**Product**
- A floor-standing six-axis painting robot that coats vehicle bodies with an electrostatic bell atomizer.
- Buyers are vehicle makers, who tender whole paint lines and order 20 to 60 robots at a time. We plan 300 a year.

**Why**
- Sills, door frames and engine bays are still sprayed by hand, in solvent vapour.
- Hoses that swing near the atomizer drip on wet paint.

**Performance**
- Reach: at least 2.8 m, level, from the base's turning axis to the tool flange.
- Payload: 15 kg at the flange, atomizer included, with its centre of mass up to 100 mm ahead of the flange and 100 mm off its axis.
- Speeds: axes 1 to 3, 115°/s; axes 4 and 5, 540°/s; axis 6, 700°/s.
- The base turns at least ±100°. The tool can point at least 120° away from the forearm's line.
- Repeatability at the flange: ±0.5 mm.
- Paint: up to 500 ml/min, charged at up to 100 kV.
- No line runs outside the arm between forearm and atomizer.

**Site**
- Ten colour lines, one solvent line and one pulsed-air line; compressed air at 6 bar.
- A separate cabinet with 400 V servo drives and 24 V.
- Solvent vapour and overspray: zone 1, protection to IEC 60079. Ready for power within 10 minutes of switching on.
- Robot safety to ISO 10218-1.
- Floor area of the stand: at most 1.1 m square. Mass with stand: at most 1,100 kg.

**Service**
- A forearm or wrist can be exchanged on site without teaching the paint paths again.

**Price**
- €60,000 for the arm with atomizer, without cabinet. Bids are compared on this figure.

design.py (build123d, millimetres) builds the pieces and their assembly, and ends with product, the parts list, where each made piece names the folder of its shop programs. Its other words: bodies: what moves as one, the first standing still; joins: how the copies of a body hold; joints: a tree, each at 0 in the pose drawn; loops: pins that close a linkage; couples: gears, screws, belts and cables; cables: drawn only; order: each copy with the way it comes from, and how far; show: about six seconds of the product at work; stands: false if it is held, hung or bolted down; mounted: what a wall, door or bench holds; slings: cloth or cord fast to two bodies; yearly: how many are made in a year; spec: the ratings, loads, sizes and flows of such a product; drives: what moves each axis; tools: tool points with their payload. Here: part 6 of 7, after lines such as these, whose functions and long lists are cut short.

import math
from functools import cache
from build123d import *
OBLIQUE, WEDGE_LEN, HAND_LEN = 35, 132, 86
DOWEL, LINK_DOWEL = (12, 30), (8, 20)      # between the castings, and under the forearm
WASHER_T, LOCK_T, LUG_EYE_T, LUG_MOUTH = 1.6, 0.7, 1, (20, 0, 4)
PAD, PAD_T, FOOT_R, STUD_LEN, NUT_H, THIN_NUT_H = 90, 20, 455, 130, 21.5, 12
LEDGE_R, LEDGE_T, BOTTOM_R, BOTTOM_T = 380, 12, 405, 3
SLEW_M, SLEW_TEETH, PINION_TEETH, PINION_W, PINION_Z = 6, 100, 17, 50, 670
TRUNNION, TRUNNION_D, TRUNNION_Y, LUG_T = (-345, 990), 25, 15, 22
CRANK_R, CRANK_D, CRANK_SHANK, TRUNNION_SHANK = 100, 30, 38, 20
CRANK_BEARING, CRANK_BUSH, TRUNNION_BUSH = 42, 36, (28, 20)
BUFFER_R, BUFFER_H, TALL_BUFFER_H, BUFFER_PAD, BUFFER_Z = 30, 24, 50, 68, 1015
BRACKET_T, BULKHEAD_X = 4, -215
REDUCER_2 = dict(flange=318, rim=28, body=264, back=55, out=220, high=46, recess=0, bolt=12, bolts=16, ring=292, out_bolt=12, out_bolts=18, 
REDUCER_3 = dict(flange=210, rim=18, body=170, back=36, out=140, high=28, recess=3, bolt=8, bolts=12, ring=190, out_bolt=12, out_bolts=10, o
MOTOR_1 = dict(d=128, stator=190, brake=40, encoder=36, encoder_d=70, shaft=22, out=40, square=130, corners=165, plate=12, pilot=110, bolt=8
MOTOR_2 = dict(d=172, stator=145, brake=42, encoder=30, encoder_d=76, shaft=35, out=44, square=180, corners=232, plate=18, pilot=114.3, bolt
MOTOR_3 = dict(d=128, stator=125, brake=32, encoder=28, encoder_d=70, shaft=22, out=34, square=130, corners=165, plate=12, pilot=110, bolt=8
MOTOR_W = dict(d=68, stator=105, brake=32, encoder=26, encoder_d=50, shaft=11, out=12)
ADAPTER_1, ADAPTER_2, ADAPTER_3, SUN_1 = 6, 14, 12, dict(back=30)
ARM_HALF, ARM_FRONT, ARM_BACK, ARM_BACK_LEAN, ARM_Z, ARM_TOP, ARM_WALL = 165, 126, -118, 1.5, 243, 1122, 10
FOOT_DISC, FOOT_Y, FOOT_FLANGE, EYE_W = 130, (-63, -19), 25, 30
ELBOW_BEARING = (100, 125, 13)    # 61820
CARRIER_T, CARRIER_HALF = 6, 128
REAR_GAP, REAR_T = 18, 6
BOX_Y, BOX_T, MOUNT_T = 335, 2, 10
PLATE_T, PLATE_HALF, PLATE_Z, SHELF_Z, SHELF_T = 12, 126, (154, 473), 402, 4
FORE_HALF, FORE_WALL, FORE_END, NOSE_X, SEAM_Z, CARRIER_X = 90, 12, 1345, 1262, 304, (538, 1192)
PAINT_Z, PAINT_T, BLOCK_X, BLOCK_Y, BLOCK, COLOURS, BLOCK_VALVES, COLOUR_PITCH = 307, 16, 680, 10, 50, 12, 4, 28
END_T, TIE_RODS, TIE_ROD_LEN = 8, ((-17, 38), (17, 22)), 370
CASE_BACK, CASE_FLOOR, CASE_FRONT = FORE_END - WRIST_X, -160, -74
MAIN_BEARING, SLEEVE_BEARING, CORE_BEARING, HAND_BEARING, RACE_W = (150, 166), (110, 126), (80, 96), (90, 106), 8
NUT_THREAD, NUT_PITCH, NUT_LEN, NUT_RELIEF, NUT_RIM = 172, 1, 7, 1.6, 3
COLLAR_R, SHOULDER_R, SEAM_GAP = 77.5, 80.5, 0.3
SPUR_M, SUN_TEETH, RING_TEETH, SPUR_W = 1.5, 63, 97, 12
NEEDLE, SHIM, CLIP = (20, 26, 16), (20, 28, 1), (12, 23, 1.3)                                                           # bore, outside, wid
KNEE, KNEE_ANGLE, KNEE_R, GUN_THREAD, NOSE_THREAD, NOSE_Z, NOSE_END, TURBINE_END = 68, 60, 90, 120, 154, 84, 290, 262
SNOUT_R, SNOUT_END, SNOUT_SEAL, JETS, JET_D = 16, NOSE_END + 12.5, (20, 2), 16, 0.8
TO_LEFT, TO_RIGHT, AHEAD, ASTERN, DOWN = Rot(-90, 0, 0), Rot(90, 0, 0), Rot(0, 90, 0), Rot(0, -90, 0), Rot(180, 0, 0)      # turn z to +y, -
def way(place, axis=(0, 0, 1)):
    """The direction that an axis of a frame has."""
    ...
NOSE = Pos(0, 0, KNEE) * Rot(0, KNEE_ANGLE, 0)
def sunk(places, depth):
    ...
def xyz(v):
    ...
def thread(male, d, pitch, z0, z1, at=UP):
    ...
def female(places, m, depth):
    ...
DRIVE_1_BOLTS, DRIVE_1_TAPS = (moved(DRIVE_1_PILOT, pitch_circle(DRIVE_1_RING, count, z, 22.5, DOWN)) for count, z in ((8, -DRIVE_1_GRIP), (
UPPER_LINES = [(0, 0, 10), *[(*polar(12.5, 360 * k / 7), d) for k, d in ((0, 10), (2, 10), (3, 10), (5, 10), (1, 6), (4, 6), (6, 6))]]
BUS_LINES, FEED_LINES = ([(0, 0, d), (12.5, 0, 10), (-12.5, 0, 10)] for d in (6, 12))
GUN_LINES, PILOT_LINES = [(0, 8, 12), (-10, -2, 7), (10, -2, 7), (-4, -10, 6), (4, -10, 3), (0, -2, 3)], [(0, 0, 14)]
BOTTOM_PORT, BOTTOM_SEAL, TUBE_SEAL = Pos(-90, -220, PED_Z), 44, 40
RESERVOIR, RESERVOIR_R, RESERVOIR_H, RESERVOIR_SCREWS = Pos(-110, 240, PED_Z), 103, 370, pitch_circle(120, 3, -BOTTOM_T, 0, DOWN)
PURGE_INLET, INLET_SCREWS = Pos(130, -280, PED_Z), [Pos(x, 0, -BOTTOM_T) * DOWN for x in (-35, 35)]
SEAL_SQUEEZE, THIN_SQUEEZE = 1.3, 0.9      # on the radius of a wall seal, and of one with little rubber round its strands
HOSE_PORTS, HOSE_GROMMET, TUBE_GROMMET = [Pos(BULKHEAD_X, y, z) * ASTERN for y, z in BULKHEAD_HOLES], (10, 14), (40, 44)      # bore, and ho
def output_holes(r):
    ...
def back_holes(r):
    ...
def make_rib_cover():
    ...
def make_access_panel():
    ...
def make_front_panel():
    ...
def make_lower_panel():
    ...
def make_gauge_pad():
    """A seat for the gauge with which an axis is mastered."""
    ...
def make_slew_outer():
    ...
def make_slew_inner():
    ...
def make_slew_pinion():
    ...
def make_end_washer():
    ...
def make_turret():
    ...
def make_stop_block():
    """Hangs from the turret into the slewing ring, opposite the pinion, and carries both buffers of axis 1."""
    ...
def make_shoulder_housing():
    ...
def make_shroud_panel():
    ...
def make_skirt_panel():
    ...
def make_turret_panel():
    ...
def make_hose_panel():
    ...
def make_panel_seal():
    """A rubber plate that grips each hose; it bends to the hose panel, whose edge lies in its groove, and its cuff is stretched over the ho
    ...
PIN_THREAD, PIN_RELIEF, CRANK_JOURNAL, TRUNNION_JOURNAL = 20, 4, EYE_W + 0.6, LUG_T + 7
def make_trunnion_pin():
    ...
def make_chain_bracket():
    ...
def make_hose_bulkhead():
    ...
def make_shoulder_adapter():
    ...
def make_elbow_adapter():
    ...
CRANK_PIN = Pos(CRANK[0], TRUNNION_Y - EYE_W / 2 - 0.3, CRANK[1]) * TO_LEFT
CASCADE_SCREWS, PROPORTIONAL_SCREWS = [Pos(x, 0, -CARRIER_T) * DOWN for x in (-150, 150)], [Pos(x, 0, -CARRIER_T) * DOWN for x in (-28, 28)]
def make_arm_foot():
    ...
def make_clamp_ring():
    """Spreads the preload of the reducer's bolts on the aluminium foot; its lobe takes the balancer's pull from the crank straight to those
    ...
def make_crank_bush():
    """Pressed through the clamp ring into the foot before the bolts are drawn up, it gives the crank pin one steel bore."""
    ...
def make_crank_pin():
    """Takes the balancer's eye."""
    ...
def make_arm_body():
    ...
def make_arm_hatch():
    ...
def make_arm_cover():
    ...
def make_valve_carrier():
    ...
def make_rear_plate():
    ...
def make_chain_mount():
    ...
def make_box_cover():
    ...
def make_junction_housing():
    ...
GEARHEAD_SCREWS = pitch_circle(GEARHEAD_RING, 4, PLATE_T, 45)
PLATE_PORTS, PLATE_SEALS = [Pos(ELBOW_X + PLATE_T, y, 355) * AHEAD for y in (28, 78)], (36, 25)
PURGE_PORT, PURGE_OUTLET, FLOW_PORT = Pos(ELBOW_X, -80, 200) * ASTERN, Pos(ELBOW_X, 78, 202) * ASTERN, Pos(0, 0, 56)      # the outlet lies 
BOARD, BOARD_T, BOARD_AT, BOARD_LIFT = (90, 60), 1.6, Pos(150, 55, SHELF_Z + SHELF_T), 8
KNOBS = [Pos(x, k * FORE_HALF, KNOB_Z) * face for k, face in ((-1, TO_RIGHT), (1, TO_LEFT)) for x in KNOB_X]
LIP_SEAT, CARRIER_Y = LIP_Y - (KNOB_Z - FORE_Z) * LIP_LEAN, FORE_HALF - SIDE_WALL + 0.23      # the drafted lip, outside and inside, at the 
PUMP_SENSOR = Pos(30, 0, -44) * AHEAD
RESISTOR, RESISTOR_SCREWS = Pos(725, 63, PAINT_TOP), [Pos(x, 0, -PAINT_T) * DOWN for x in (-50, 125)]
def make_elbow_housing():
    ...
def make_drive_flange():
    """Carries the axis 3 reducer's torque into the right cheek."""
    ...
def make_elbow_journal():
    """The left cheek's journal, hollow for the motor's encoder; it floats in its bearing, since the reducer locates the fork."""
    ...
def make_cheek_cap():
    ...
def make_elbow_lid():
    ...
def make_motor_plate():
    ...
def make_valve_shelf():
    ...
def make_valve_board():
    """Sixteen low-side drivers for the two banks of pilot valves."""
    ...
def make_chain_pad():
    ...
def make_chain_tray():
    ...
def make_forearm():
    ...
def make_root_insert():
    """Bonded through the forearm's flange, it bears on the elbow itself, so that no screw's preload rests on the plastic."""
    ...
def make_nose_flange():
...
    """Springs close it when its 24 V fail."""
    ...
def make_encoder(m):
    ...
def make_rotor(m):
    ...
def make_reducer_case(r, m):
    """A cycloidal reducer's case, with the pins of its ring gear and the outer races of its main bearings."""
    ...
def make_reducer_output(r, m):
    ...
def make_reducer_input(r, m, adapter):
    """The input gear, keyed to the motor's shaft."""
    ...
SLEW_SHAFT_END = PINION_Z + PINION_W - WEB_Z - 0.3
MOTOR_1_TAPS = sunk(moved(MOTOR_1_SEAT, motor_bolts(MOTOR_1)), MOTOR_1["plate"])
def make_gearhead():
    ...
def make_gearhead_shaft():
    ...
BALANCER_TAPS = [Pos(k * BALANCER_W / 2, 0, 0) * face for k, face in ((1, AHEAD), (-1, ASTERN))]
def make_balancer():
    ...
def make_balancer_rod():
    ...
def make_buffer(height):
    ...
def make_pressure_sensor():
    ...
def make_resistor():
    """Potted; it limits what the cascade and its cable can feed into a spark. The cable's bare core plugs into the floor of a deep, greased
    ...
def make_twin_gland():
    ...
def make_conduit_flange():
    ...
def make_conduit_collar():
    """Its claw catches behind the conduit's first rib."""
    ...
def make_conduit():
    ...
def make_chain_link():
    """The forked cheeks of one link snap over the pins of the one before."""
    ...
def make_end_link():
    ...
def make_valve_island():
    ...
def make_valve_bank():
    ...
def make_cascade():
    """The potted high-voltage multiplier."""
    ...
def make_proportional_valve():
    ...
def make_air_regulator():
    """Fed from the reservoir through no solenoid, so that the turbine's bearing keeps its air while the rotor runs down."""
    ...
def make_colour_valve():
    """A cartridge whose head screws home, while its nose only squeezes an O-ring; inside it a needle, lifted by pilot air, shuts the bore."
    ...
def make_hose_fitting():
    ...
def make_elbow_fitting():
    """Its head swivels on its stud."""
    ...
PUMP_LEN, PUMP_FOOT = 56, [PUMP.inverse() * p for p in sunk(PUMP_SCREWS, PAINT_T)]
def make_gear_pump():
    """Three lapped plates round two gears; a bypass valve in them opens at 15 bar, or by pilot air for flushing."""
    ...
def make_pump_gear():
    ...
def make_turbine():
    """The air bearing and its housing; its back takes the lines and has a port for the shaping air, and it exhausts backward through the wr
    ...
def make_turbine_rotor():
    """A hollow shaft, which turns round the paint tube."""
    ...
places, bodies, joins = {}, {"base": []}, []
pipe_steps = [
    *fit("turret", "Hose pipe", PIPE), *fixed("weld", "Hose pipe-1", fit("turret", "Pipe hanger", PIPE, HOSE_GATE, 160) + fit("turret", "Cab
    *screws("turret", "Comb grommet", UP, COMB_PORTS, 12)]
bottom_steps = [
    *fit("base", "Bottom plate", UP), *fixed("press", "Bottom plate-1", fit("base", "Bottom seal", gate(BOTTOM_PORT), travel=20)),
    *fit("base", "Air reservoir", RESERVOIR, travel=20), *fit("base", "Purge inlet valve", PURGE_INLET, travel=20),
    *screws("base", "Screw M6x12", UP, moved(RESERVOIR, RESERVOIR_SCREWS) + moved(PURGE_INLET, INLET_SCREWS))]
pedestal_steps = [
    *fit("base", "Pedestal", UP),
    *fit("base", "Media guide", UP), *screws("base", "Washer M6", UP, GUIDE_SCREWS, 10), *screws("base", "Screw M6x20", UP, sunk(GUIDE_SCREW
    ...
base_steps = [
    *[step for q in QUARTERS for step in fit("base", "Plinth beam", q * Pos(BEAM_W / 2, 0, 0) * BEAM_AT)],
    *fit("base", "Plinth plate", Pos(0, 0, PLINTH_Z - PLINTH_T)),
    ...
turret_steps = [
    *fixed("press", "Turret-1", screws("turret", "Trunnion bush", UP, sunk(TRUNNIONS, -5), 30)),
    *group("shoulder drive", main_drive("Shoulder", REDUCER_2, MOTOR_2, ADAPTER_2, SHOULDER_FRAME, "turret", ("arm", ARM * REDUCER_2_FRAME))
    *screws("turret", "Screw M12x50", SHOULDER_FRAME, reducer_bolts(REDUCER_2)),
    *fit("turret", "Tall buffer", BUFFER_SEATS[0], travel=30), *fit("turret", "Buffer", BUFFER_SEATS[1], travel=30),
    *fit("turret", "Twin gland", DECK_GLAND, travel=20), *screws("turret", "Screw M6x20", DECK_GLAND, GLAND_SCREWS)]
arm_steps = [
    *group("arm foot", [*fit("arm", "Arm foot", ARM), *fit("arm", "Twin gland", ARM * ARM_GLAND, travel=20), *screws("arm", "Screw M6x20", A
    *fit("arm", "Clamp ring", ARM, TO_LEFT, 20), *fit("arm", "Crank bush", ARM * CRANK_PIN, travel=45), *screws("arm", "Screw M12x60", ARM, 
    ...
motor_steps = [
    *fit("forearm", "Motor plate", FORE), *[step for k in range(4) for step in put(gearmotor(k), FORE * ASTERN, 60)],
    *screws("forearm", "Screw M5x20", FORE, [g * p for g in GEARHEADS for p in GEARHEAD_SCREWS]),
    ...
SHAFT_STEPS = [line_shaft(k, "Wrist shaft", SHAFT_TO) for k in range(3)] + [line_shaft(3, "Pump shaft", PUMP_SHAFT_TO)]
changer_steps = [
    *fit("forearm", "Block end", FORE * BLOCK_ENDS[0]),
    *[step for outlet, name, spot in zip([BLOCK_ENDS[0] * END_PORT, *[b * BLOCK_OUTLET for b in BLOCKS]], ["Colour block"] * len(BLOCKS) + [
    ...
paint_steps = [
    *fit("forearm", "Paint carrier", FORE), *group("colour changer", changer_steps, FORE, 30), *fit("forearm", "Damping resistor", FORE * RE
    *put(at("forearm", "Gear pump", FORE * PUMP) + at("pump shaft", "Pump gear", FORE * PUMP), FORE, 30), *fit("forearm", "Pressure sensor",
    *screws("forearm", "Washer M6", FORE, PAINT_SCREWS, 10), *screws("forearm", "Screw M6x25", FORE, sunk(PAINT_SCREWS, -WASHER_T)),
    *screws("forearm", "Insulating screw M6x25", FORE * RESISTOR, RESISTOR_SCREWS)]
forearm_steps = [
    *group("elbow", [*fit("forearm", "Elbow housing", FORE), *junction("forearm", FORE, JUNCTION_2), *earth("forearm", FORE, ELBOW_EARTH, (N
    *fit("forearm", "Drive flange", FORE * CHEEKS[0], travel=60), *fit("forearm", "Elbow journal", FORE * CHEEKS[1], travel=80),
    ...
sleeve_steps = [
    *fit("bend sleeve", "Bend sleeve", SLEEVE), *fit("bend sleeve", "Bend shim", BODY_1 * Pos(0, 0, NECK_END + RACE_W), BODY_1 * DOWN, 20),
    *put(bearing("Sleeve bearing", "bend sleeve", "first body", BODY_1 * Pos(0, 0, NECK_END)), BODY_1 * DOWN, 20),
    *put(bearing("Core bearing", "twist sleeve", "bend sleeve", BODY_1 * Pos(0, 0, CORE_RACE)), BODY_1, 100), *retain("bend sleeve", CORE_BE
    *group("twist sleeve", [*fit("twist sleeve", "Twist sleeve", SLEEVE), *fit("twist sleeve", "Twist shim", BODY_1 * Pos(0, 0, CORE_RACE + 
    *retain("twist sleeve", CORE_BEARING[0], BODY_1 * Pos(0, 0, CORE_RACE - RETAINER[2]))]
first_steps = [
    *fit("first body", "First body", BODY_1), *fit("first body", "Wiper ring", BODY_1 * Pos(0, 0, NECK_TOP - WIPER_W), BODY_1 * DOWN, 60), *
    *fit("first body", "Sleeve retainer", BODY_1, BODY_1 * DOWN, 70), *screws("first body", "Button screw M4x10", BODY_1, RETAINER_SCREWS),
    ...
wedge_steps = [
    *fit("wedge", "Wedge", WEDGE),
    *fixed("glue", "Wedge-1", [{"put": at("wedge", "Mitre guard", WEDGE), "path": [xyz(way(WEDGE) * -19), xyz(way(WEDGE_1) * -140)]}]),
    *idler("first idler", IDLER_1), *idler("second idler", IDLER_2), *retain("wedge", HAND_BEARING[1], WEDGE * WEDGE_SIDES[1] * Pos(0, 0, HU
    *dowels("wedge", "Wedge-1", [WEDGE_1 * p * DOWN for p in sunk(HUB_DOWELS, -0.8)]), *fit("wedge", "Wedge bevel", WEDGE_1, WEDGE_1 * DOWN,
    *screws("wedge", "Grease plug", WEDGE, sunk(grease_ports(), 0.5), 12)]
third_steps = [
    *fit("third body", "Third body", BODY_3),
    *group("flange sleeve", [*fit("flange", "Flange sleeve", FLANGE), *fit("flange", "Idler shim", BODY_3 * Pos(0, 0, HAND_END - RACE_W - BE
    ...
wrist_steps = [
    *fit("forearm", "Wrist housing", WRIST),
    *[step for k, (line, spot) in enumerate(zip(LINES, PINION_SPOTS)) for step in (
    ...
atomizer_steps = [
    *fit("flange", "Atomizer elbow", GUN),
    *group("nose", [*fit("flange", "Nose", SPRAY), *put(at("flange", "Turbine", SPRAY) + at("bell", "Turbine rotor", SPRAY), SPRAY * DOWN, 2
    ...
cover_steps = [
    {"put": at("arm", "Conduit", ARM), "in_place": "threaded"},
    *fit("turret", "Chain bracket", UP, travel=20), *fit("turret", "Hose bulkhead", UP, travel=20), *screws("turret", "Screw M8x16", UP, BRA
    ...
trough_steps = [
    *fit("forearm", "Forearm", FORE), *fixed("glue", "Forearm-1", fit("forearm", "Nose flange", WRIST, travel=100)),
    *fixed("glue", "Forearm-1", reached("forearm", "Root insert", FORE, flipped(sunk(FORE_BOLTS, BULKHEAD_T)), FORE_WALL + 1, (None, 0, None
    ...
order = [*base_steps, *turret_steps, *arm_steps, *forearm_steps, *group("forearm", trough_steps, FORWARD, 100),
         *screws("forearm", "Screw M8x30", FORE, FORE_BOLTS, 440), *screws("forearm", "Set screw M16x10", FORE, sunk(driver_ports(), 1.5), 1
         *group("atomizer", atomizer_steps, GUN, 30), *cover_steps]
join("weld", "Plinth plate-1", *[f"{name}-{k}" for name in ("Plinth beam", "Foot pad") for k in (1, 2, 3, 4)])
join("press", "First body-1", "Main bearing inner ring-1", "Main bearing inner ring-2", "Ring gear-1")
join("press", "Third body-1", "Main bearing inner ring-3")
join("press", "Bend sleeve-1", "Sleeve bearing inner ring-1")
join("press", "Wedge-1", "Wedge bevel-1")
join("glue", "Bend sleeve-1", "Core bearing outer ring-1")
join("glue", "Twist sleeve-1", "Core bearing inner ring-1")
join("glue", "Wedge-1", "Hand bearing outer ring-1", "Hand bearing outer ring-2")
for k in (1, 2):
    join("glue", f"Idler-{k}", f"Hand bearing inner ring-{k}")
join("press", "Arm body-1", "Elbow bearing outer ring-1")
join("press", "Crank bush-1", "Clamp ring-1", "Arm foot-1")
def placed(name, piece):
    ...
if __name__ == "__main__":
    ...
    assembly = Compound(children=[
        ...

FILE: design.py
        *placed("Slew motor rotor", make_rotor(MOTOR_1)),  # Slew motor rotor
        *placed("Slew pinion", make_slew_pinion()),  # Slew pinion
        *placed("End washer", make_end_washer()),  # End washer
        *placed("Slewing ring outer", make_slew_outer()),  # Slewing ring outer
        *placed("Slewing ring inner", make_slew_inner()),  # Slewing ring inner
        *placed("Turret", make_turret()),  # Turret
        *placed("Shoulder housing", make_shoulder_housing()),  # Shoulder housing
        *placed("Shoulder reducer case", make_reducer_case(REDUCER_2, MOTOR_2)),  # Shoulder reducer case
        *placed("Shoulder reducer output", make_reducer_output(REDUCER_2, MOTOR_2)),  # Shoulder reducer output
        *placed("Shoulder reducer input", make_reducer_input(REDUCER_2, MOTOR_2, ADAPTER_2)),  # Shoulder reducer input
        *placed("Shoulder adapter", make_shoulder_adapter()),  # Shoulder adapter
        *placed("Shoulder motor stator", make_stator(MOTOR_2)),  # Shoulder motor stator
        *placed("Shoulder motor brake", make_brake(MOTOR_2)),  # Shoulder motor brake
        *placed("Shoulder motor encoder", make_encoder(MOTOR_2)),  # Shoulder motor encoder
        *placed("Shoulder motor rotor", make_rotor(MOTOR_2)),  # Shoulder motor rotor
        *placed("Buffer", make_buffer(BUFFER_H)),  # Buffer
        *placed("Tall buffer", make_buffer(TALL_BUFFER_H)),  # Tall buffer
        *placed("Stop block", make_stop_block()),  # Stop block
        *placed("Twin gland", make_twin_gland()),  # Twin gland
        *placed("Arm foot", make_arm_foot()),  # Arm foot
        *placed("Clamp ring", make_clamp_ring()),  # Clamp ring
        *placed("Crank bush", make_crank_bush()),  # Crank bush
        *placed("Balancer", make_balancer()),  # Balancer
        *placed("Balancer rod", make_balancer_rod()),  # Balancer rod
        *placed("Trunnion pin", make_trunnion_pin()),  # Trunnion pin
        *placed("Crank pin", make_crank_pin()),  # Crank pin
        *placed("Crank bearing", make_needle_bearing(CRANK_D, CRANK_BEARING, EYE_W)),  # Crank bearing
        *placed("Trunnion bush", make_washer(TRUNNION_D, *TRUNNION_BUSH)),  # Trunnion bush

        *placed("Arm body", make_arm_body()),  # Arm body
        *placed("Elbow reducer case", make_reducer_case(REDUCER_3, MOTOR_3)),  # Elbow reducer case
        *placed("Elbow reducer output", make_reducer_output(REDUCER_3, MOTOR_3)),  # Elbow reducer output
        *placed("Elbow reducer input", make_reducer_input(REDUCER_3, MOTOR_3, ADAPTER_3)),  # Elbow reducer input
        *placed("Elbow adapter", make_elbow_adapter()),  # Elbow adapter
        *placed("Elbow motor stator", make_stator(MOTOR_3)),  # Elbow motor stator
        *placed("Elbow motor brake", make_brake(MOTOR_3)),  # Elbow motor brake
        *placed("Elbow motor encoder", make_encoder(MOTOR_3)),  # Elbow motor encoder
        *placed("Elbow motor rotor", make_rotor(MOTOR_3)),  # Elbow motor rotor
        *placed("Elbow bearing inner ring", make_inner_ring(*ELBOW_BEARING)),  # Elbow bearing inner ring
        *placed("Elbow bearing outer ring", make_outer_ring(*ELBOW_BEARING)),  # Elbow bearing outer ring
        *placed("Junction housing", make_junction_housing()),  # Junction housing
        *placed("Conduit flange", make_conduit_flange()),  # Conduit flange
        *placed("Conduit collar", make_conduit_collar()),  # Conduit collar
        *placed("Valve carrier", make_valve_carrier()),  # Valve carrier
        *placed("Cascade", make_cascade()),  # Cascade
        *placed("Proportional valve", make_proportional_valve()),  # Proportional valve
        *placed("Bearing air regulator", make_air_regulator()),  # Bearing air regulator
        *placed("Bus seal", make_wall_seal(TUBE_SEAL, ARM_WALL + 0.5, BUS_LINES)),  # Bus seal
        *placed("Feed seal", make_wall_seal(TUBE_SEAL, ARM_WALL + 0.5, FEED_LINES)),  # Feed seal
        *placed("Tube seal", make_wall_seal(TUBE_SEAL, ARM_WALL + 0.5, UPPER_LINES, THIN_SQUEEZE)),  # Tube seal
        *placed("Spacer M8x18", make_spacer(8, REAR_GAP)),  # Spacer M8x18
        *placed("Rear plate", make_rear_plate()),  # Rear plate
        *placed("Valve island", make_valve_island()),  # Valve island
        *placed("Chain mount", make_chain_mount()),  # Chain mount
        *placed("Motor plate", make_motor_plate()),  # Motor plate
        *placed("Gun line seal", make_wall_seal(PLATE_SEALS[0], PLATE_T, GUN_LINES)),  # Gun line seal
        *placed("Pilot seal", make_wall_seal(PLATE_SEALS[1], PLATE_T, PILOT_LINES, THIN_SQUEEZE)),  # Pilot seal
        *placed("Gearhead", make_gearhead()),  # Gearhead
        *placed("Gearhead shaft", make_gearhead_shaft()),  # Gearhead shaft
        *placed("Wrist motor stator", make_stator(MOTOR_W)),  # Wrist motor stator
        *placed("Wrist motor brake", make_brake(MOTOR_W)),  # Wrist motor brake
        *placed("Wrist motor encoder", make_encoder(MOTOR_W)),  # Wrist motor encoder
        *placed("Wrist motor rotor", make_rotor(MOTOR_W)),  # Wrist motor rotor
        *placed("Twist gearhead", make_gearhead()),  # Twist gearhead
        *placed("Twist gearhead shaft", make_gearhead_shaft()),  # Twist gearhead shaft
        *placed("Twist motor stator", make_stator(MOTOR_W)),  # Twist motor stator
        *placed("Twist motor brake", make_brake(MOTOR_W)),  # Twist motor brake
        *placed("Twist motor encoder", make_encoder(MOTOR_W)),  # Twist motor encoder
        *placed("Twist motor rotor", make_rotor(MOTOR_W)),  # Twist motor rotor
        *placed("Valve shelf", make_valve_shelf()),  # Valve shelf
        *placed("Valve bank", make_valve_bank()),  # Valve bank
        *placed("Spacer M3x8", make_spacer(3, BOARD_LIFT)),  # Spacer M3x8
        *placed("Valve board", make_valve_board()),  # Valve board
        *placed("Paint carrier", make_paint_carrier()),  # Paint carrier
        *placed("Colour block", make_colour_block()),  # Colour block
        *placed("Sealing washer", make_washer(6.4, 12, WASHER_T)),  # Sealing washer
        *placed("Block seal", make_o_ring(6, 2)),  # Block seal
        *placed("Block end", make_block_end()),  # Block end
        *placed("Tie rod", make_stud(6, TIE_ROD_LEN)),  # Tie rod
        *placed("Seat seal", make_o_ring(4, 2)),  # Seat seal
        *placed("Head seal", make_o_ring(12, 2)),  # Head seal
        *placed("Damping resistor", make_resistor()),  # Damping resistor
        *placed("Pressure sensor", make_pressure_sensor()),  # Pressure sensor
        *placed("Hose fitting", make_hose_fitting()),  # Hose fitting
        *placed("Elbow fitting", make_elbow_fitting()),  # Elbow fitting
        *placed("Colour valve", make_colour_valve()),  # Colour valve
        *placed("Gear pump", make_gear_pump()),  # Gear pump
        *placed("Pump gear", make_pump_gear()),  # Pump gear
        *placed("Pump shaft", make_pump_shaft()),  # Pump shaft
        *placed("Shaft coupling", make_shaft_coupling()),  # Shaft coupling
        *placed("Elbow housing", make_elbow_housing()),  # Elbow housing
        *placed("Drive flange", make_drive_flange()),  # Drive flange
        *placed("Elbow journal", make_elbow_journal()),  # Elbow journal
        *placed("Cheek cap", make_cheek_cap()),  # Cheek cap
        *placed("Wrist shaft", make_wrist_shaft()),  # Wrist shaft
        *placed("Shaft insulator", make_shaft_insulator()),  # Shaft insulator
        *placed("Shaft joiner", make_shaft_joiner()),  # Shaft joiner
        *placed("Forearm", make_forearm()),  # Forearm
        *placed("Root insert", make_root_insert()),  # Root insert
        *placed("Nose flange", make_nose_flange()),  # Nose flange
        *placed("Bend sleeve", make_bend_sleeve()),  # Bend sleeve
        *placed("Sleeve bearing inner ring", make_inner_ring(*SLEEVE_BEARING)),  # Sleeve bearing inner ring
        *placed("Sleeve bearing outer ring", make_outer_ring(*SLEEVE_BEARING)),  # Sleeve bearing outer ring
        *placed("Twist sleeve", make_twist_sleeve()),  # Twist sleeve
        *placed("Core bearing inner ring", make_inner_ring(*CORE_BEARING)),  # Core bearing inner ring
        *placed("Core bearing outer ring", make_outer_ring(*CORE_BEARING)),  # Core bearing outer ring
        *placed("First body", make_first_body()),  # First body
        *placed("Wiper ring", make_wiper_ring()),  # Wiper ring
        *placed("Mastering plate", make_mastering_plate()),  # Mastering plate
        *placed("Bend shim", make_bend_shim()),  # Bend shim
        *placed("Twist shim", make_twist_shim()),  # Twist shim
        *placed("Idler shim", make_idler_shim()),  # Idler shim
        *placed("Sleeve retainer", make_sleeve_retainer()),  # Sleeve retainer
        *placed("Ring nut", make_ring_nut()),  # Ring nut
        *placed("Seam seal", make_lip_seal(2 * COLLAR_R)),  # Seam seal
        *placed("Seal sleeve", make_seal_sleeve()),  # Seal sleeve
        *placed("Main bearing inner ring", make_inner_ring(*MAIN_BEARING)),  # Main bearing inner ring
        *placed("Main bearing outer ring", make_outer_ring(*MAIN_BEARING)),  # Main bearing outer ring
        *placed("Ring gear", make_ring_gear()),  # Ring gear
        *placed("Bend gear", make_bend_gear()),  # Bend gear
        *placed("Key", make_key()),  # Key
        *placed("Thrust washer", make_thrust_washer()),  # Thrust washer
        *placed("Twist gear", make_twist_gear()),  # Twist gear
        *placed("Dowel", make_dowel(3, 8)),  # Dowel
        *placed("Tie ring", make_tie_ring()),  # Tie ring
        *placed("Wedge", make_wedge()),  # Wedge
        *placed("Idler", make_idler()),  # Idler
        *placed("Hand bearing inner ring", make_inner_ring(*HAND_BEARING)),  # Hand bearing inner ring
        *placed("Hand bearing outer ring", make_outer_ring(*HAND_BEARING)),  # Hand bearing outer ring
        *placed("Retaining ring 80", make_retaining_ring(CORE_BEARING[0], -1)),  # Retaining ring 80
        *placed("Retaining ring 96", make_retaining_ring(CORE_BEARING[1], 1)),  # Retaining ring 96
        *placed("Retaining ring 90", make_retaining_ring(HAND_BEARING[0], -1)),  # Retaining ring 90
        *placed("Retaining ring 106", make_retaining_ring(HAND_BEARING[1], 1)),  # Retaining ring 106
        *placed("Wedge bevel", make_wedge_bevel()),  # Wedge bevel
        *placed("Grease plug", make_set_screw(6, 8)),  # Grease plug
        *placed("Third body", make_third_body()),  # Third body
        *placed("Flange sleeve", make_flange_sleeve()),  # Flange sleeve
        *placed("Seal cap", make_seal_cap()),  # Seal cap
        *placed("Flange seal", make_lip_seal(95)),  # Flange seal
        *placed("Tool flange", make_tool_flange()),  # Tool flange
        *placed("Union nut", make_union_nut()),  # Union nut
        *placed("Wrist housing", make_wrist_housing()),  # Wrist housing
        *placed("Pinion cartridge", make_pinion_cartridge()),  # Pinion cartridge
        *placed("Liner bush", make_liner_bush()),  # Liner bush
        *placed("Liner funnel", make_liner_funnel()),  # Liner funnel
        *placed("Mitre guard", make_mitre_guard()),  # Mitre guard
        *placed("Needle bearing", make_needle_bearing(*NEEDLE)),  # Needle bearing
        *placed("Shim", make_washer(*SHIM)),  # Shim
        *placed("Roll pinion", make_roll_pinion()),  # Roll pinion
        *placed("E-clip", make_e_clip()),  # E-clip
        *placed("Bend pinion", make_bend_pinion()),  # Bend pinion
        *placed("Twist pinion", make_twist_pinion()),  # Twist pinion
        *placed("Guide plate", make_guide_plate()),  # Guide plate
        *placed("Wrist band", make_wrist_band()),  # Wrist band
        *placed("Atomizer elbow", make_atomizer_elbow()),  # Atomizer elbow
        *placed("Nose", make_nose()),  # Nose
        *placed("Turbine", make_turbine()),  # Turbine
        *placed("Turbine rotor", make_turbine_rotor()),  # Turbine rotor
        *placed("Needle block", make_needle_block()),  # Needle block
        *placed("Paint tube", make_paint_tube()),  # Paint tube
        *placed("Air ring", make_air_ring()),  # Air ring
        *placed("Snout seal", make_o_ring(*SNOUT_SEAL)),  # Snout seal
        *placed("Bell cup", make_bell_cup()),  # Bell cup
        *placed("Nose nut", make_nose_nut()),  # Nose nut
        *placed("Conduit", make_conduit()),  # Conduit
        *placed("Chain bracket", make_chain_bracket()),  # Chain bracket
        *placed("Hose bulkhead", make_hose_bulkhead()),  # Hose bulkhead
        *placed("Hose grommet", make_grommet(*HOSE_GROMMET, BRACKET_T)),  # Hose grommet
        *placed("Tube grommet", make_grommet(*TUBE_GROMMET, REAR_T)),  # Tube grommet
        *placed("Chain pad", make_chain_pad()),  # Chain pad
        *placed("Chain tray", make_chain_tray()),  # Chain tray
        *placed("End link", make_end_link()),  # End link
        *placed("Chain link", make_chain_link()),  # Chain link
        *placed("Spacer M8x158", make_spacer(8, BOX_Y - BOX_T - ARM_HALF - MOUNT_T)),  # Spacer M8x158
        *placed("Box cover", make_box_cover()),  # Box cover
        *placed("Arm hatch", make_arm_hatch()),  # Arm hatch
        *placed("Arm cover", make_arm_cover()),  # Arm cover
        *placed("Elbow lid", make_elbow_lid()),  # Elbow lid
        *placed("Hood", make_hood()),  # Hood
        *placed("Hood knob", make_hood_knob()),  # Hood knob
        *placed("Shroud panel", make_shroud_panel()),  # Shroud panel
        *placed("Skirt panel", make_skirt_panel()),  # Skirt panel
        *placed("Turret panel", make_turret_panel()),  # Turret panel
        *placed("Hose panel", make_hose_panel()),  # Hose panel
        *placed("Access panel", make_access_panel()),  # Access panel
        *placed("Front panel", make_front_panel()),  # Front panel
        *placed("Lower panel", make_lower_panel()),  # Lower panel
        *placed("Panel seal", make_panel_seal()),  # Panel seal
        *placed("Gauge pad", make_gauge_pad()),  # Gauge pad
        *placed("Rib cover", make_rib_cover()),  # Rib cover
        *placed("Nut M24", make_nut(24, 36, NUT_H)),  # Nut M24
        *placed("Thin nut M24", make_nut(24, 36, THIN_NUT_H)),  # Thin nut M24
        *placed("Nut M6", make_nut(6, 10, 5.2)),  # Nut M6
        *placed("Dowel 12x30", make_dowel(*DOWEL)),  # Dowel 12x30
        *placed("Dowel 8x20", make_dowel(*LINK_DOWEL)),  # Dowel 8x20
        *placed("Diamond pin 12x30", make_diamond_pin(*DOWEL)),  # Diamond pin 12x30
        *placed("Diamond pin 8x20", make_diamond_pin(*LINK_DOWEL)),  # Diamond pin 8x20
        *placed("Diamond pin 3x8", make_diamond_pin(3, 8)),  # Diamond pin 3x8
        *placed("Set screw M8x8", make_set_screw(8, 8)),  # Set screw M8x8
        *placed("Set screw M16x10", make_set_screw(16, 10)),  # Set screw M16x10
        *placed("Screw M12x80", make_cap_screw(12, 80)),  # Screw M12x80
        *placed("Screw M4x50", make_cap_screw(4, 50)),  # Screw M4x50
        *placed("Screw M6x8", make_cap_screw(6, 8)),  # Screw M6x8
        *placed("Button screw M3x6", make_button_screw(3, 6)),  # Button screw M3x6
        *placed("Washer M6", make_washer(6.4, 12, WASHER_T)),  # Washer M6
        *placed("Washer M8", make_washer(8.4, 16, WASHER_T)),  # Washer M8
        *placed("Screw M6x20", make_cap_screw(6, 20)),  # Screw M6x20
        *placed("Screw M6x12", make_cap_screw(6, 12)),  # Screw M6x12
        *placed("Screw M8x30", make_cap_screw(8, 30)),  # Screw M8x30
        *placed("Screw M12x30", make_cap_screw(12, 30)),  # Screw M12x30
        *placed("Screw M12x70", make_cap_screw(12, 70)),  # Screw M12x70
        *placed("Screw M12x40", make_cap_screw(12, 40)),  # Screw M12x40
        *placed("Screw M8x25", make_cap_screw(8, 25)),  # Screw M8x25
        *placed("Screw M12x50", make_cap_screw(12, 50)),  # Screw M12x50
        *placed("Screw M12x60", make_cap_screw(12, 60)),  # Screw M12x60
        *placed("Screw M12x45", make_cap_screw(12, 45)),  # Screw M12x45
        *placed("Screw M8x20", make_cap_screw(8, 20)),  # Screw M8x20
        *placed("Screw M5x20", make_cap_screw(5, 20)),  # Screw M5x20
        *placed("Screw M6x16", make_cap_screw(6, 16)),  # Screw M6x16
        *placed("Screw M8x16", make_cap_screw(8, 16)),  # Screw M8x16
        *placed("Screw M4x12", make_cap_screw(4, 12)),  # Screw M4x12
        *placed("Screw M3x6", make_cap_screw(3, 6)),  # Screw M3x6
        *placed("Screw M6x25", make_cap_screw(6, 25)),  # Screw M6x25
        *placed("Button screw M5x10", make_button_screw(5, 10)),  # Button screw M5x10
        *placed("Screw M8x35", make_cap_screw(8, 35)),  # Screw M8x35
        *placed("Nut M8", make_nut(8, 13, 6.8)),  # Nut M8
        *placed("Insulating countersunk screw M6x25", make_countersunk_screw(6, 25)),  # Insulating countersunk screw M6x25
        *placed("Insulating screw M6x25", make_cap_screw(6, 25)),  # Insulating screw M6x25
        *placed("Button screw M4x10", make_button_screw(4, 10)),  # Button screw M4x10
        *placed("Countersunk screw M4x10", make_countersunk_screw(4, 10)),  # Countersunk screw M4x10
        *placed("Countersunk screw M4x12", make_countersunk_screw(4, 12)),  # Countersunk screw M4x12
        *placed("Screw M3x25", make_cap_screw(3, 25)),  # Screw M3x25
        *placed("Button screw M4x8", make_button_screw(4, 8)),  # Button screw M4x8
        *placed("Screw M8x12", make_cap_screw(8, 12)),  # Screw M8x12
        *placed("Screw M8x40", make_cap_screw(8, 40)),  # Screw M8x40
        *placed("Button screw M8x12", make_button_screw(8, 12)),  # Button screw M8x12
        *placed("Screw M5x16", make_cap_screw(5, 16)),  # Screw M5x16
    ])

# ================================================================ product
CREAM, BARE, STEEL, BLACK = "#c9c7ac paint", "aluminium", "steel", "black plastic"
S235, C45, GEAR_STEEL, IRON, STAINLESS = "mild steel S235", "steel C45", "case-hardening steel 16MnCr5", "ductile iron", "stainless steel 304"
CAST_ALU, ALU, ALU_SHEET, SHEET, POM, LAMINATE = "aluminium A356", "aluminium 6061-T6", "aluminium 5052-H32", "steel DC01", "acetal (POM)", "phenolic laminate"
pieces = {}


def made(material, finish, *names):
    pieces.update({name: {"folder": name.lower().replace(" ", "_"), "material": material, "finish": finish} for name in names})


def bought(what, finish, material, parts):
    """The parts of one unit, each with its grams."""
    pieces.update({name: {"bought": what, "finish": finish, "material": material, "grams": grams} for name, grams in parts.items()})


def servo_parts(name, *grams):
    return {f"{name} {part}": g for part, g in zip(("stator", "brake", "encoder", "rotor"), grams)}


made(S235, "#4a4f55 paint", "Plinth plate", "Plinth beam", "Foot pad")
made(IRON, CREAM, "Pedestal", "Turret")
made(CAST_ALU, CREAM, "Shoulder housing", "Arm foot", "Arm body", "Elbow housing", "Junction housing")
made(SHEET, CREAM, "Rib cover", "Bottom plate", "Front panel", "Lower panel", "Access panel", "Shroud panel", "Skirt panel", "Turret panel", "Hose panel")
made(ALU_SHEET, CREAM, "Arm hatch", "Box cover", "Cheek cap", "Elbow lid", "Chain tray", "Chain mount", "Chain pad", "Rear plate", "Gauge pad")
made(ALU_SHEET, BARE, "Valve carrier", "Valve shelf", "Connector plate")
made(STAINLESS, "stainless steel", "Chain bracket", "Hose bulkhead", "Sleeve retainer", "Tool flange", "Shaft coupling", "Mastering plate", "Wrist shaft", "Shaft joiner", "Hose pipe", "Pipe hanger", "Cable comb")
made("stainless steel 420", "stainless steel", "Seal sleeve")
made("PA12", "white plastic", "Mitre guard")
made("stainless spring steel 301", "stainless steel", "Idler shim", "Twist shim", "Bend shim")
made("stainless steel 316", "stainless steel", "Colour block", "Block end", "Needle block", "Paint tube")
made("PA6", CREAM, "Arm cover", "Hood")
made("bakelite", CREAM, "Forearm")
made(POM, "white plastic", "Media guide", "Guide plate", "Liner bush", "Liner funnel", "Pipe bush")
made(POM, BLACK, "Nose")
made(POM, "#55585a plastic", "Hood knob")
made(LAMINATE, "#6b4a2b plastic", "Pump shaft", "Paint carrier")
made(C45, "blackened steel", "End washer", "Trunnion pin", "Crank pin", "Pinion cartridge", "Root insert", "Shoulder adapter", "Elbow adapter", "Drive flange", "Elbow journal", "Clamp ring", "Crank bush", "Stop block")
made(GEAR_STEEL, STEEL, "Slew pinion", "Roll pinion", "Bend pinion", "Twist pinion", "Ring gear", "Bend gear", "Twist gear", "Bend sleeve", "Twist sleeve", "Tie ring", "Wedge bevel", "Idler", "Flange sleeve")
made("phosphor bronze", "bronze", "Thrust washer")
made(ALU, BARE, "Motor plate", "Nose flange", "Wrist housing", "Ring nut", "Seal cap", "Union nut", "Nose nut", "Bell cup")
made(ALU, CREAM, "Wrist band")
made(ALU, "#1b1b1d paint", "Air ring")
made(CAST_ALU, BARE, "First body", "Wedge", "Third body")
made(CAST_ALU, "#77787a paint", "Atomizer elbow")
made("FR4", "green plastic", "Valve board")

bought("four-point slewing ring 804 x 62, preloaded, ground inside teeth m6 z100, with lip seals", "#17181a paint", "steel", {"Slewing ring outer": 40000, "Slewing ring inner": 53000})
bought("low-backlash planetary gearbox 25:1, 800 N m, 1 arcmin, eccentric pilot", "black paint", "steel", {"Slew gearbox": 12700, "Slew gearbox shaft": 9000, "Slew gearbox input": 260})
bought("servo motor 400 V 3.6 kW 12 N m, 24 V brake, multi-turn encoder", "black paint", "steel", servo_parts("Slew motor", 8200, 1500, 600, 4200))
bought("cycloidal reducer 153:1, 3700 N m, with main bearings and seal", "#55585c paint", "steel", {"Shoulder reducer case": 19500, "Shoulder reducer output": 23300, "Shoulder reducer input": 800})
bought("servo motor 400 V 4.5 kW 28 N m, 24 V brake, multi-turn encoder", "black paint", "steel", servo_parts("Shoulder motor", 12500, 2600, 900, 6000))
bought("cycloidal reducer 153:1, 1250 N m, with main bearings and seal", "#55585c paint", "steel", {"Elbow reducer case": 5900, "Elbow reducer output": 5200, "Elbow reducer input": 330})
bought("servo motor 400 V 2.5 kW 9.5 N m, 24 V brake, multi-turn encoder", "black paint", "steel", servo_parts("Elbow motor", 5600, 1100, 600, 2600))
bought("planetary gearbox 8:1 with servo motor 400 V 0.75 kW 2.4 N m, 24 V brake, multi-turn encoder", "black paint", "steel", {"Gearhead": 950, "Gearhead shaft": 600, **servo_parts("Wrist motor", 1350, 300, 200, 550)})
bought("planetary gearbox 7:1 with servo motor 400 V 0.75 kW 2.4 N m, 24 V brake, multi-turn encoder", "black paint", "steel", {"Twist gearhead": 950, "Twist gearhead shaft": 600, **servo_parts("Twist motor", 1350, 300, 200, 550)})
bought("nitrogen balancer, 18 kN pull, 100 stroke", CREAM, "steel", {"Balancer": 17000, "Balancer rod": 3800})
bought("gear metering pump 3 cm3 a turn, with 15 bar relief and flushing bypass", "stainless steel", "stainless steel", {"Gear pump": 1500, "Pump gear": 100})
bought("air turbine motor on air bearings, 50000 rpm, 6 bar, with brake nozzle and optical speed pick-up", BARE, "aluminium", {"Turbine": 900, "Turbine rotor": 350})
bought("energy chain 70 x 125, pitch 95", BLACK, "PA6-GF30", {"Chain link": 245, "End link": 260})
bought("conduit fitting NW70, flange and collar", BARE, "aluminium", {"Conduit flange": 215, "Conduit collar": 70})
for name, (bore, outside), grams in (("Main bearing", MAIN_BEARING, 110), ("Sleeve bearing", SLEEVE_BEARING, 80), ("Core bearing", CORE_BEARING, 58), ("Hand bearing", HAND_BEARING, 65)):
    bought(f"crossed-roller bearing {bore} x {outside} x {RACE_W}", STEEL, "bearing steel", {name + " inner ring": grams, name + " outer ring": grams})
bought("diamond locating pin 12 x 30, hardened and ground, shank x6", STEEL, "steel", {"Diamond pin 12x30": 20})
bought("diamond locating pin 8 x 20, hardened and ground, shank x6", STEEL, "steel", {"Diamond pin 8x20": 6})
bought("diamond locating pin 3 x 8, hardened and ground, shank x6", STEEL, "steel", {"Diamond pin 3x8": 0.3})
bought("drawn-cup needle bearing HK 2016, 20 x 26 x 16", STEEL, "bearing steel", {"Needle bearing": 19})
bought("sealed needle roller bearing 30 x 42 x 30, greased for life", STEEL, "bearing steel", {"Crank bearing": 115})
bought("PTFE-lined plain bearing bush ISO 3547, 25 x 28 x 20", "bronze", "bronze", {"Trunnion bush": 19})
bought("serrated lock washer DIN 6798 A 6.4", "zinc steel", "spring steel", {"Lock washer": 0.4})
bought("earth ring lug M6 for two wires of 6 mm2", "nickel", "copper", {"Earth lug": 5})
bought("shim washer DIN 988 20 x 28 x 1", STEEL, "spring steel", {"Shim": 2})
bought("hose fitting M6 with its seal, 3 mm bore, 20 bar", "stainless steel", "stainless steel", {"Hose fitting": 11})
bought("swivel elbow hose fitting M6 with its seal, 3 mm bore, 20 bar", "stainless steel", "stainless steel", {"Elbow fitting": 20})
bought("filament-wound glass-epoxy torque tube 30 x 20 x 320, fibres at 45 degrees, shear modulus 10 GPa", "#9aa86a plastic", "epoxy", {"Shaft insulator": 250})
bought("countersunk screw M6 x 25, polyarylamide with 50% glass fibre", "#d8cfb4 plastic", "PA6-GF30", {"Insulating countersunk screw M6x25": 1.4})
bought("socket cap screw M6 x 25, polyarylamide with 50% glass fibre", "#d8cfb4 plastic", "PA6-GF30", {"Insulating screw M6x25": 1.8})
for name, size, grams in (("Seam seal", "155 x 161 x 5", 20), ("Flange seal", "95 x 101 x 5", 12)):
    bought(f"rotary shaft seal {size}, PTFE sealing lip and wiper lip in a stainless case", "#3a3a3c plastic", "PTFE", {name: grams})
for kind, sizes in zip(("shaft", "bore"), zip(CORE_BEARING, HAND_BEARING)):
    for size in sizes:
        bought(f"spiral retaining ring, light series, for a {size} mm {kind}", STEEL, "spring steel", {f"Retaining ring {size}": round(0.056 * size, 1)})
        pieces[f"Retaining ring {size}"]["flexible"] = True      # its two turns of 0.5 mm spring wire are wound into the groove by hand
bought("sealed ball bearing 61820 C3, 100 x 125 x 13", STEEL, "bearing steel", {"Elbow bearing inner ring": 150, "Elbow bearing outer ring": 160})
for name, what, finish, material, grams in (
        ("Conduit", "corrugated conduit NW70, solvent-proof rubber", "black rubber", "rubber", 480), ("Buffer", "polyurethane buffer 60 x 24, M10 stud", "black rubber", "rubber", 90), ("Connector", "keyed bulkhead connector M32, 630 V 30 A", "nickel", "brass", 160),
        ("Tall buffer", "polyurethane buffer 60 x 50, M10 stud", "black rubber", "rubber", 180),
        ("Flow switch", "purge flow switch, closes at 500 l/min through the outlet's orifice, NAMUR 8.2 V, Ex ia, M12", "stainless steel", "stainless steel", 120),
        ("Purge inlet valve", "purge inlet valve with regulator, 650 l/min flushing, 40 l/min holding, pilot 12 V 0.25 W, Ex ia", BARE, "aluminium", 750),
        ("Air reservoir", "air reservoir 10 l, 11 bar, with inlet check valve", BARE, "aluminium", 2600), ("Comb grommet", "grommet 32 x 36 x 6, FKM rubber", "black rubber", "rubber", 5),
        ("Purge switch", "purge pressure switch 50 Pa, NAMUR 8.2 V, Ex ia, M12", "stainless steel", "stainless steel", 120), ("Twin gland", "twin conduit gland NW48", BARE, "aluminium", 395),
        ("Valve island", "valve island, 8 solenoid valves 24 V 1 W, with bus node, encapsulated Ex mb", "#2b2d31 plastic", "aluminium", 1500), ("Valve bank", "bank of 8 pilot valves 24 V 1 W", "#2b2d31 plastic", "aluminium", 450),
        ("Cascade", "high-voltage cascade 24 V 60 W, 100 kV", "#8a5a2b plastic", "epoxy", 2300), ("Proportional valve", "proportional air valve 24 V 4 W, 0 to 6 bar", "#2b2d31 plastic", "aluminium", 550),
        ("Colour valve", "air-piloted colour valve M12, 20 bar", "stainless steel", "stainless steel", 95), ("Key", "parallel key DIN 6885 B 6 x 4 x 12", STEEL, "steel", 2),
        ("Hose grommet", "grommet 10 x 14 x 4, FKM rubber", "black rubber", "rubber", 1), ("Tube grommet", "grommet 40 x 44 x 6, FKM rubber", "black rubber", "rubber", 6),
        ("Bottom seal", "multi-hole grommet 44 x 3, 3 lines, FKM rubber", "black rubber", "rubber", 20), ("Panel seal", "multi-hole grommet 98 x 84 x 2, 13 lines, FKM rubber", "black rubber", "rubber", 100),
        ("Bus seal", "multi-hole grommet 40 x 10, lines 6 + 2 x 10, FKM rubber", "black rubber", "rubber", 32), ("Feed seal", "multi-hole grommet 40 x 10, lines 12 + 2 x 10, FKM rubber", "black rubber", "rubber", 30),
        ("Tube seal", "multi-hole grommet 40 x 10, 8 lines, FKM rubber", "black rubber", "rubber", 24), ("Gun line seal", "multi-hole grommet 36 x 12, 6 lines, FKM rubber", "black rubber", "rubber", 26),
        ("Pilot seal", "grommet 14 x 25 x 12, FKM rubber", "black rubber", "rubber", 12), ("Wiper ring", "V-ring seal 155 x 6, FKM rubber", "black rubber", "rubber", 26),
        ("Purge valve", "purge outlet valve M32 with measuring orifice and flame arrester, opens at 200 Pa", "stainless steel", "stainless steel", 450), ("Pressure sensor", "fibre-optic pressure sensor M12, 25 bar", "stainless steel", "stainless steel", 60),
        ("Bearing air regulator", "air regulator 6 bar with pressure switch 24 V 1 W", "#2b2d31 plastic", "aluminium", 520), ("Damping resistor", "potted high-voltage damping resistor 100 Mohm", "#8a5a2b plastic", "epoxy", 190),
        ("Spacer M8x18", "hexagon spacer M8 x 18", "zinc steel", "steel", 19), ("Spacer M8x158", "hexagon spacer M8 x 158", BARE, "aluminium", 62), ("Spacer M3x8", "hexagon spacer M3 x 8", "brass", "brass", 2)):
    bought(what, finish, material, {name: grams})
pieces["Conduit collar"].update(finish=BLACK, material="PA6")
pieces["Balancer rod"]["finish"] = "chrome"
STANDARDS = {"Screw": "ISO4762", "Button screw": "ISO7380", "Countersunk screw": "ISO10642", "Nut": "ISO4032", "Thin nut": "ISO4035", "Washer": "ISO7089", "Set screw": "ISO4026", "Dowel": "ISO2338"}

pieces.update({name: {"bought": f"{STANDARDS[kind]} {size}"} for name in places for kind, _, size in [name.rpartition(" ")] if kind in STANDARDS})
pieces.update({"Levelling stud": {"bought": f"ROD M24x{STUD_LEN}"}, "Tie rod": {"bought": f"ROD M6x{TIE_ROD_LEN}"}, "Dowel": {"bought": "ISO2338 3x8"}, "E-clip": {"bought": "DIN6799 12"}, "Grease plug": {"bought": "ISO4026 M6x8"}, "Sealing washer": {"bought": "NYLON M6"}})
pieces.update({name: {"bought": "ORING " + size, "material": "rubber FFKM"} for name, size in (("Block seal", "6x2"), ("Seat seal", "4x2"), ("Head seal", "12x2"), ("Snout seal", "20x2"))})

NUT_MOUTH = SEAM_GAP + NUT_RIM
for name, threads in {
        "Foot pad": female([Pos(0, 0, PAD_T)], 24, PAD_T), "Slew gearbox": female(MOTOR_1_TAPS, MOTOR_1["bolt"], 16) + female(DRIVE_1_TAPS, 8, 16), "Slew gearbox shaft": female([Pos(0, 0, SLEW_SHAFT_END)], 12, 28), **{name: female(sunk(GEARHEAD_SCREWS, PLATE_T), 5, 11) for name in ("Gearhead", "Twist gearhead")},
        **{f"{name} reducer case": female(back_holes(r), r["back_bolt"], 14) for name, r in (("Shoulder", REDUCER_2), ("Elbow", REDUCER_3))},
        **{f"{name} reducer output": female(output_holes(r), r["out_bolt"], 2 * r["out_bolt"]) for name, r in (("Shoulder", REDUCER_2), ("Elbow", REDUCER_3))},
        "Balancer": female(sunk(BALANCER_TAPS, TRUNNION_SHANK), 16, 24), "Buffer": thread(True, 10, 1.5, 0, -15), "Tall buffer": thread(True, 10, 1.5, 0, -15), "Connector": thread(True, 32, 1.5, 0, -12), "Purge switch": thread(True, 12, 1.75, 0, -10),
        "Flow switch": thread(True, 12, 1.75, 0, -10), "Air reservoir": female(sunk(RESERVOIR_SCREWS, BOTTOM_T), 6, 12), "Purge inlet valve": female(sunk(INLET_SCREWS, BOTTOM_T), 6, 12),
        "Elbow fitting": thread(True, 6, 1, 0, -8), "Insulating screw M6x25": thread(True, 6, 1, 0, -25), "Insulating countersunk screw M6x25": thread(True, 6, 1, -4, -25),
        "Colour valve": thread(True, 12, 1.75, 0, -12), "Hose fitting": thread(True, 6, 1, 0, -8), "Cascade": female(sunk(CASCADE_SCREWS, CARRIER_T), 6, 12), "Proportional valve": female(sunk(PROPORTIONAL_SCREWS, CARRIER_T), 6, 12),
        "Bearing air regulator": female(sunk(PROPORTIONAL_SCREWS, CARRIER_T), 6, 12), "Damping resistor": female(sunk(RESISTOR_SCREWS, PAINT_T), 6, 12), "Purge valve": thread(True, 32, 1.5, 0, -11) + female([FLOW_PORT], 12, 11),
        "Pressure sensor": thread(True, 12, 1.75, 0, -10), "Turbine": female(sunk(GUN_SCREWS, TURBINE_Z - GUN_BLOCK_Z), 4, 12),
        "Gear pump": female(PUMP_FOOT, 6, 12) + female([PUMP_SENSOR], 12, 11), "Turbine rotor": thread(True, 10, 1, NOSE_END + 10, NOSE_END + 20),
        "Spacer M8x18": spacer_threads(8, REAR_GAP), "Spacer M8x158": spacer_threads(8, 158), "Spacer M3x8": spacer_threads(3, BOARD_LIFT),
        **{name: thread(True, 16, 2, -shank - PIN_RELIEF, -shank - PIN_THREAD) for name, shank in (("Trunnion pin", TRUNNION_SHANK), ("Crank pin", CRANK_SHANK))},
        "Arm foot": female(sunk([CRANK_PIN], CRANK_SHANK), 16, PIN_THREAD + 1), "Hood knob": thread(True, 8, 1.25, -10, -27),
        "Paint carrier": female(sunk(KNOBS, FORE_HALF - CARRIER_Y), 8, 19), "Ring nut": thread(True, NUT_THREAD, NUT_PITCH, 0, NUT_LEN - NUT_RELIEF),
        "Wrist housing": thread(False, NUT_THREAD, NUT_PITCH, CASE_FRONT, CASE_FRONT - NUT_LEN + NUT_RELIEF),
        "Wedge": [t for s in WEDGE_SIDES for t in thread(False, NUT_THREAD, NUT_PITCH, NUT_MOUTH, NUT_MOUTH + NUT_LEN - NUT_RELIEF, s)],
        "Union nut": thread(False, GUN_THREAD, 1.5, HAND_LEN + 8, HAND_LEN - 1), "Nose nut": thread(False, NOSE_THREAD, 1.5, NOSE_Z - 9, NOSE_Z + 1),
        "Atomizer elbow": thread(True, GUN_THREAD, 1.5, 0, 8.5) + thread(True, NOSE_THREAD, 1.5, NOSE_Z, NOSE_Z - 10, NOSE),
        "Nose": thread(True, 48, 1, NOSE_END + 10, NOSE_END), "Air ring": thread(False, 48, 1, NOSE_END, NOSE_END + 11), "Bell cup": thread(False, 10, 1, NOSE_END + 10, BELL_THREAD)}.items():
    pieces[name]["threads"] = threads


def hinge(name, on, moves, frame, travel=None, **more):
    return {"name": name, "type": "hinge", "on": on, "moves": moves, "at": xyz(frame), "axis": xyz(way(frame)), **({"range": list(travel)} if travel else {}), **more}


def follower(name, on, frame):
    return hinge(name, on, name, frame)


def pin(first, second, frame):
    return {"between": [first, second], "at": xyz(frame), "axis": xyz(way(frame))}


def couple(follows, drive, ratio, follower_copy, driver_copy, **more):
    return {"follows": follows, "drive": drive, "ratio": ratio, "between": [follower_copy, driver_copy], **more}


def drive(joint, motor, rated, peak, speed, copy=1, **more):
    return {"joint": joint, "by": [f"{motor} stator-{copy}", f"{motor} rotor-{copy}"], "rated": rated, "peak": peak, "speed": speed, "brake": True, **more}


def chain_joints(name, links, angles, first):
    names = [first, *[f"{name} link {k}" for k in range(2, len(links))]]
    return [hinge(moves, on, moves, spot * TO_LEFT, (b - a - 45, b - a + 45), limp=True) for on, moves, spot, a, b in zip(names, names[1:], links[1:], angles, angles[1:])]


WRIST_TURN = (-540, 540)
SUN_RATIO, RING_RATIO = SUN_TEETH / PINION_TEETH, RING_TEETH / PINION_TEETH
product = {
    "name": "Six-axis painting robot",
    "yearly": 300,
    "pieces": pieces,
    "bodies": bodies,
    "joins": joins,
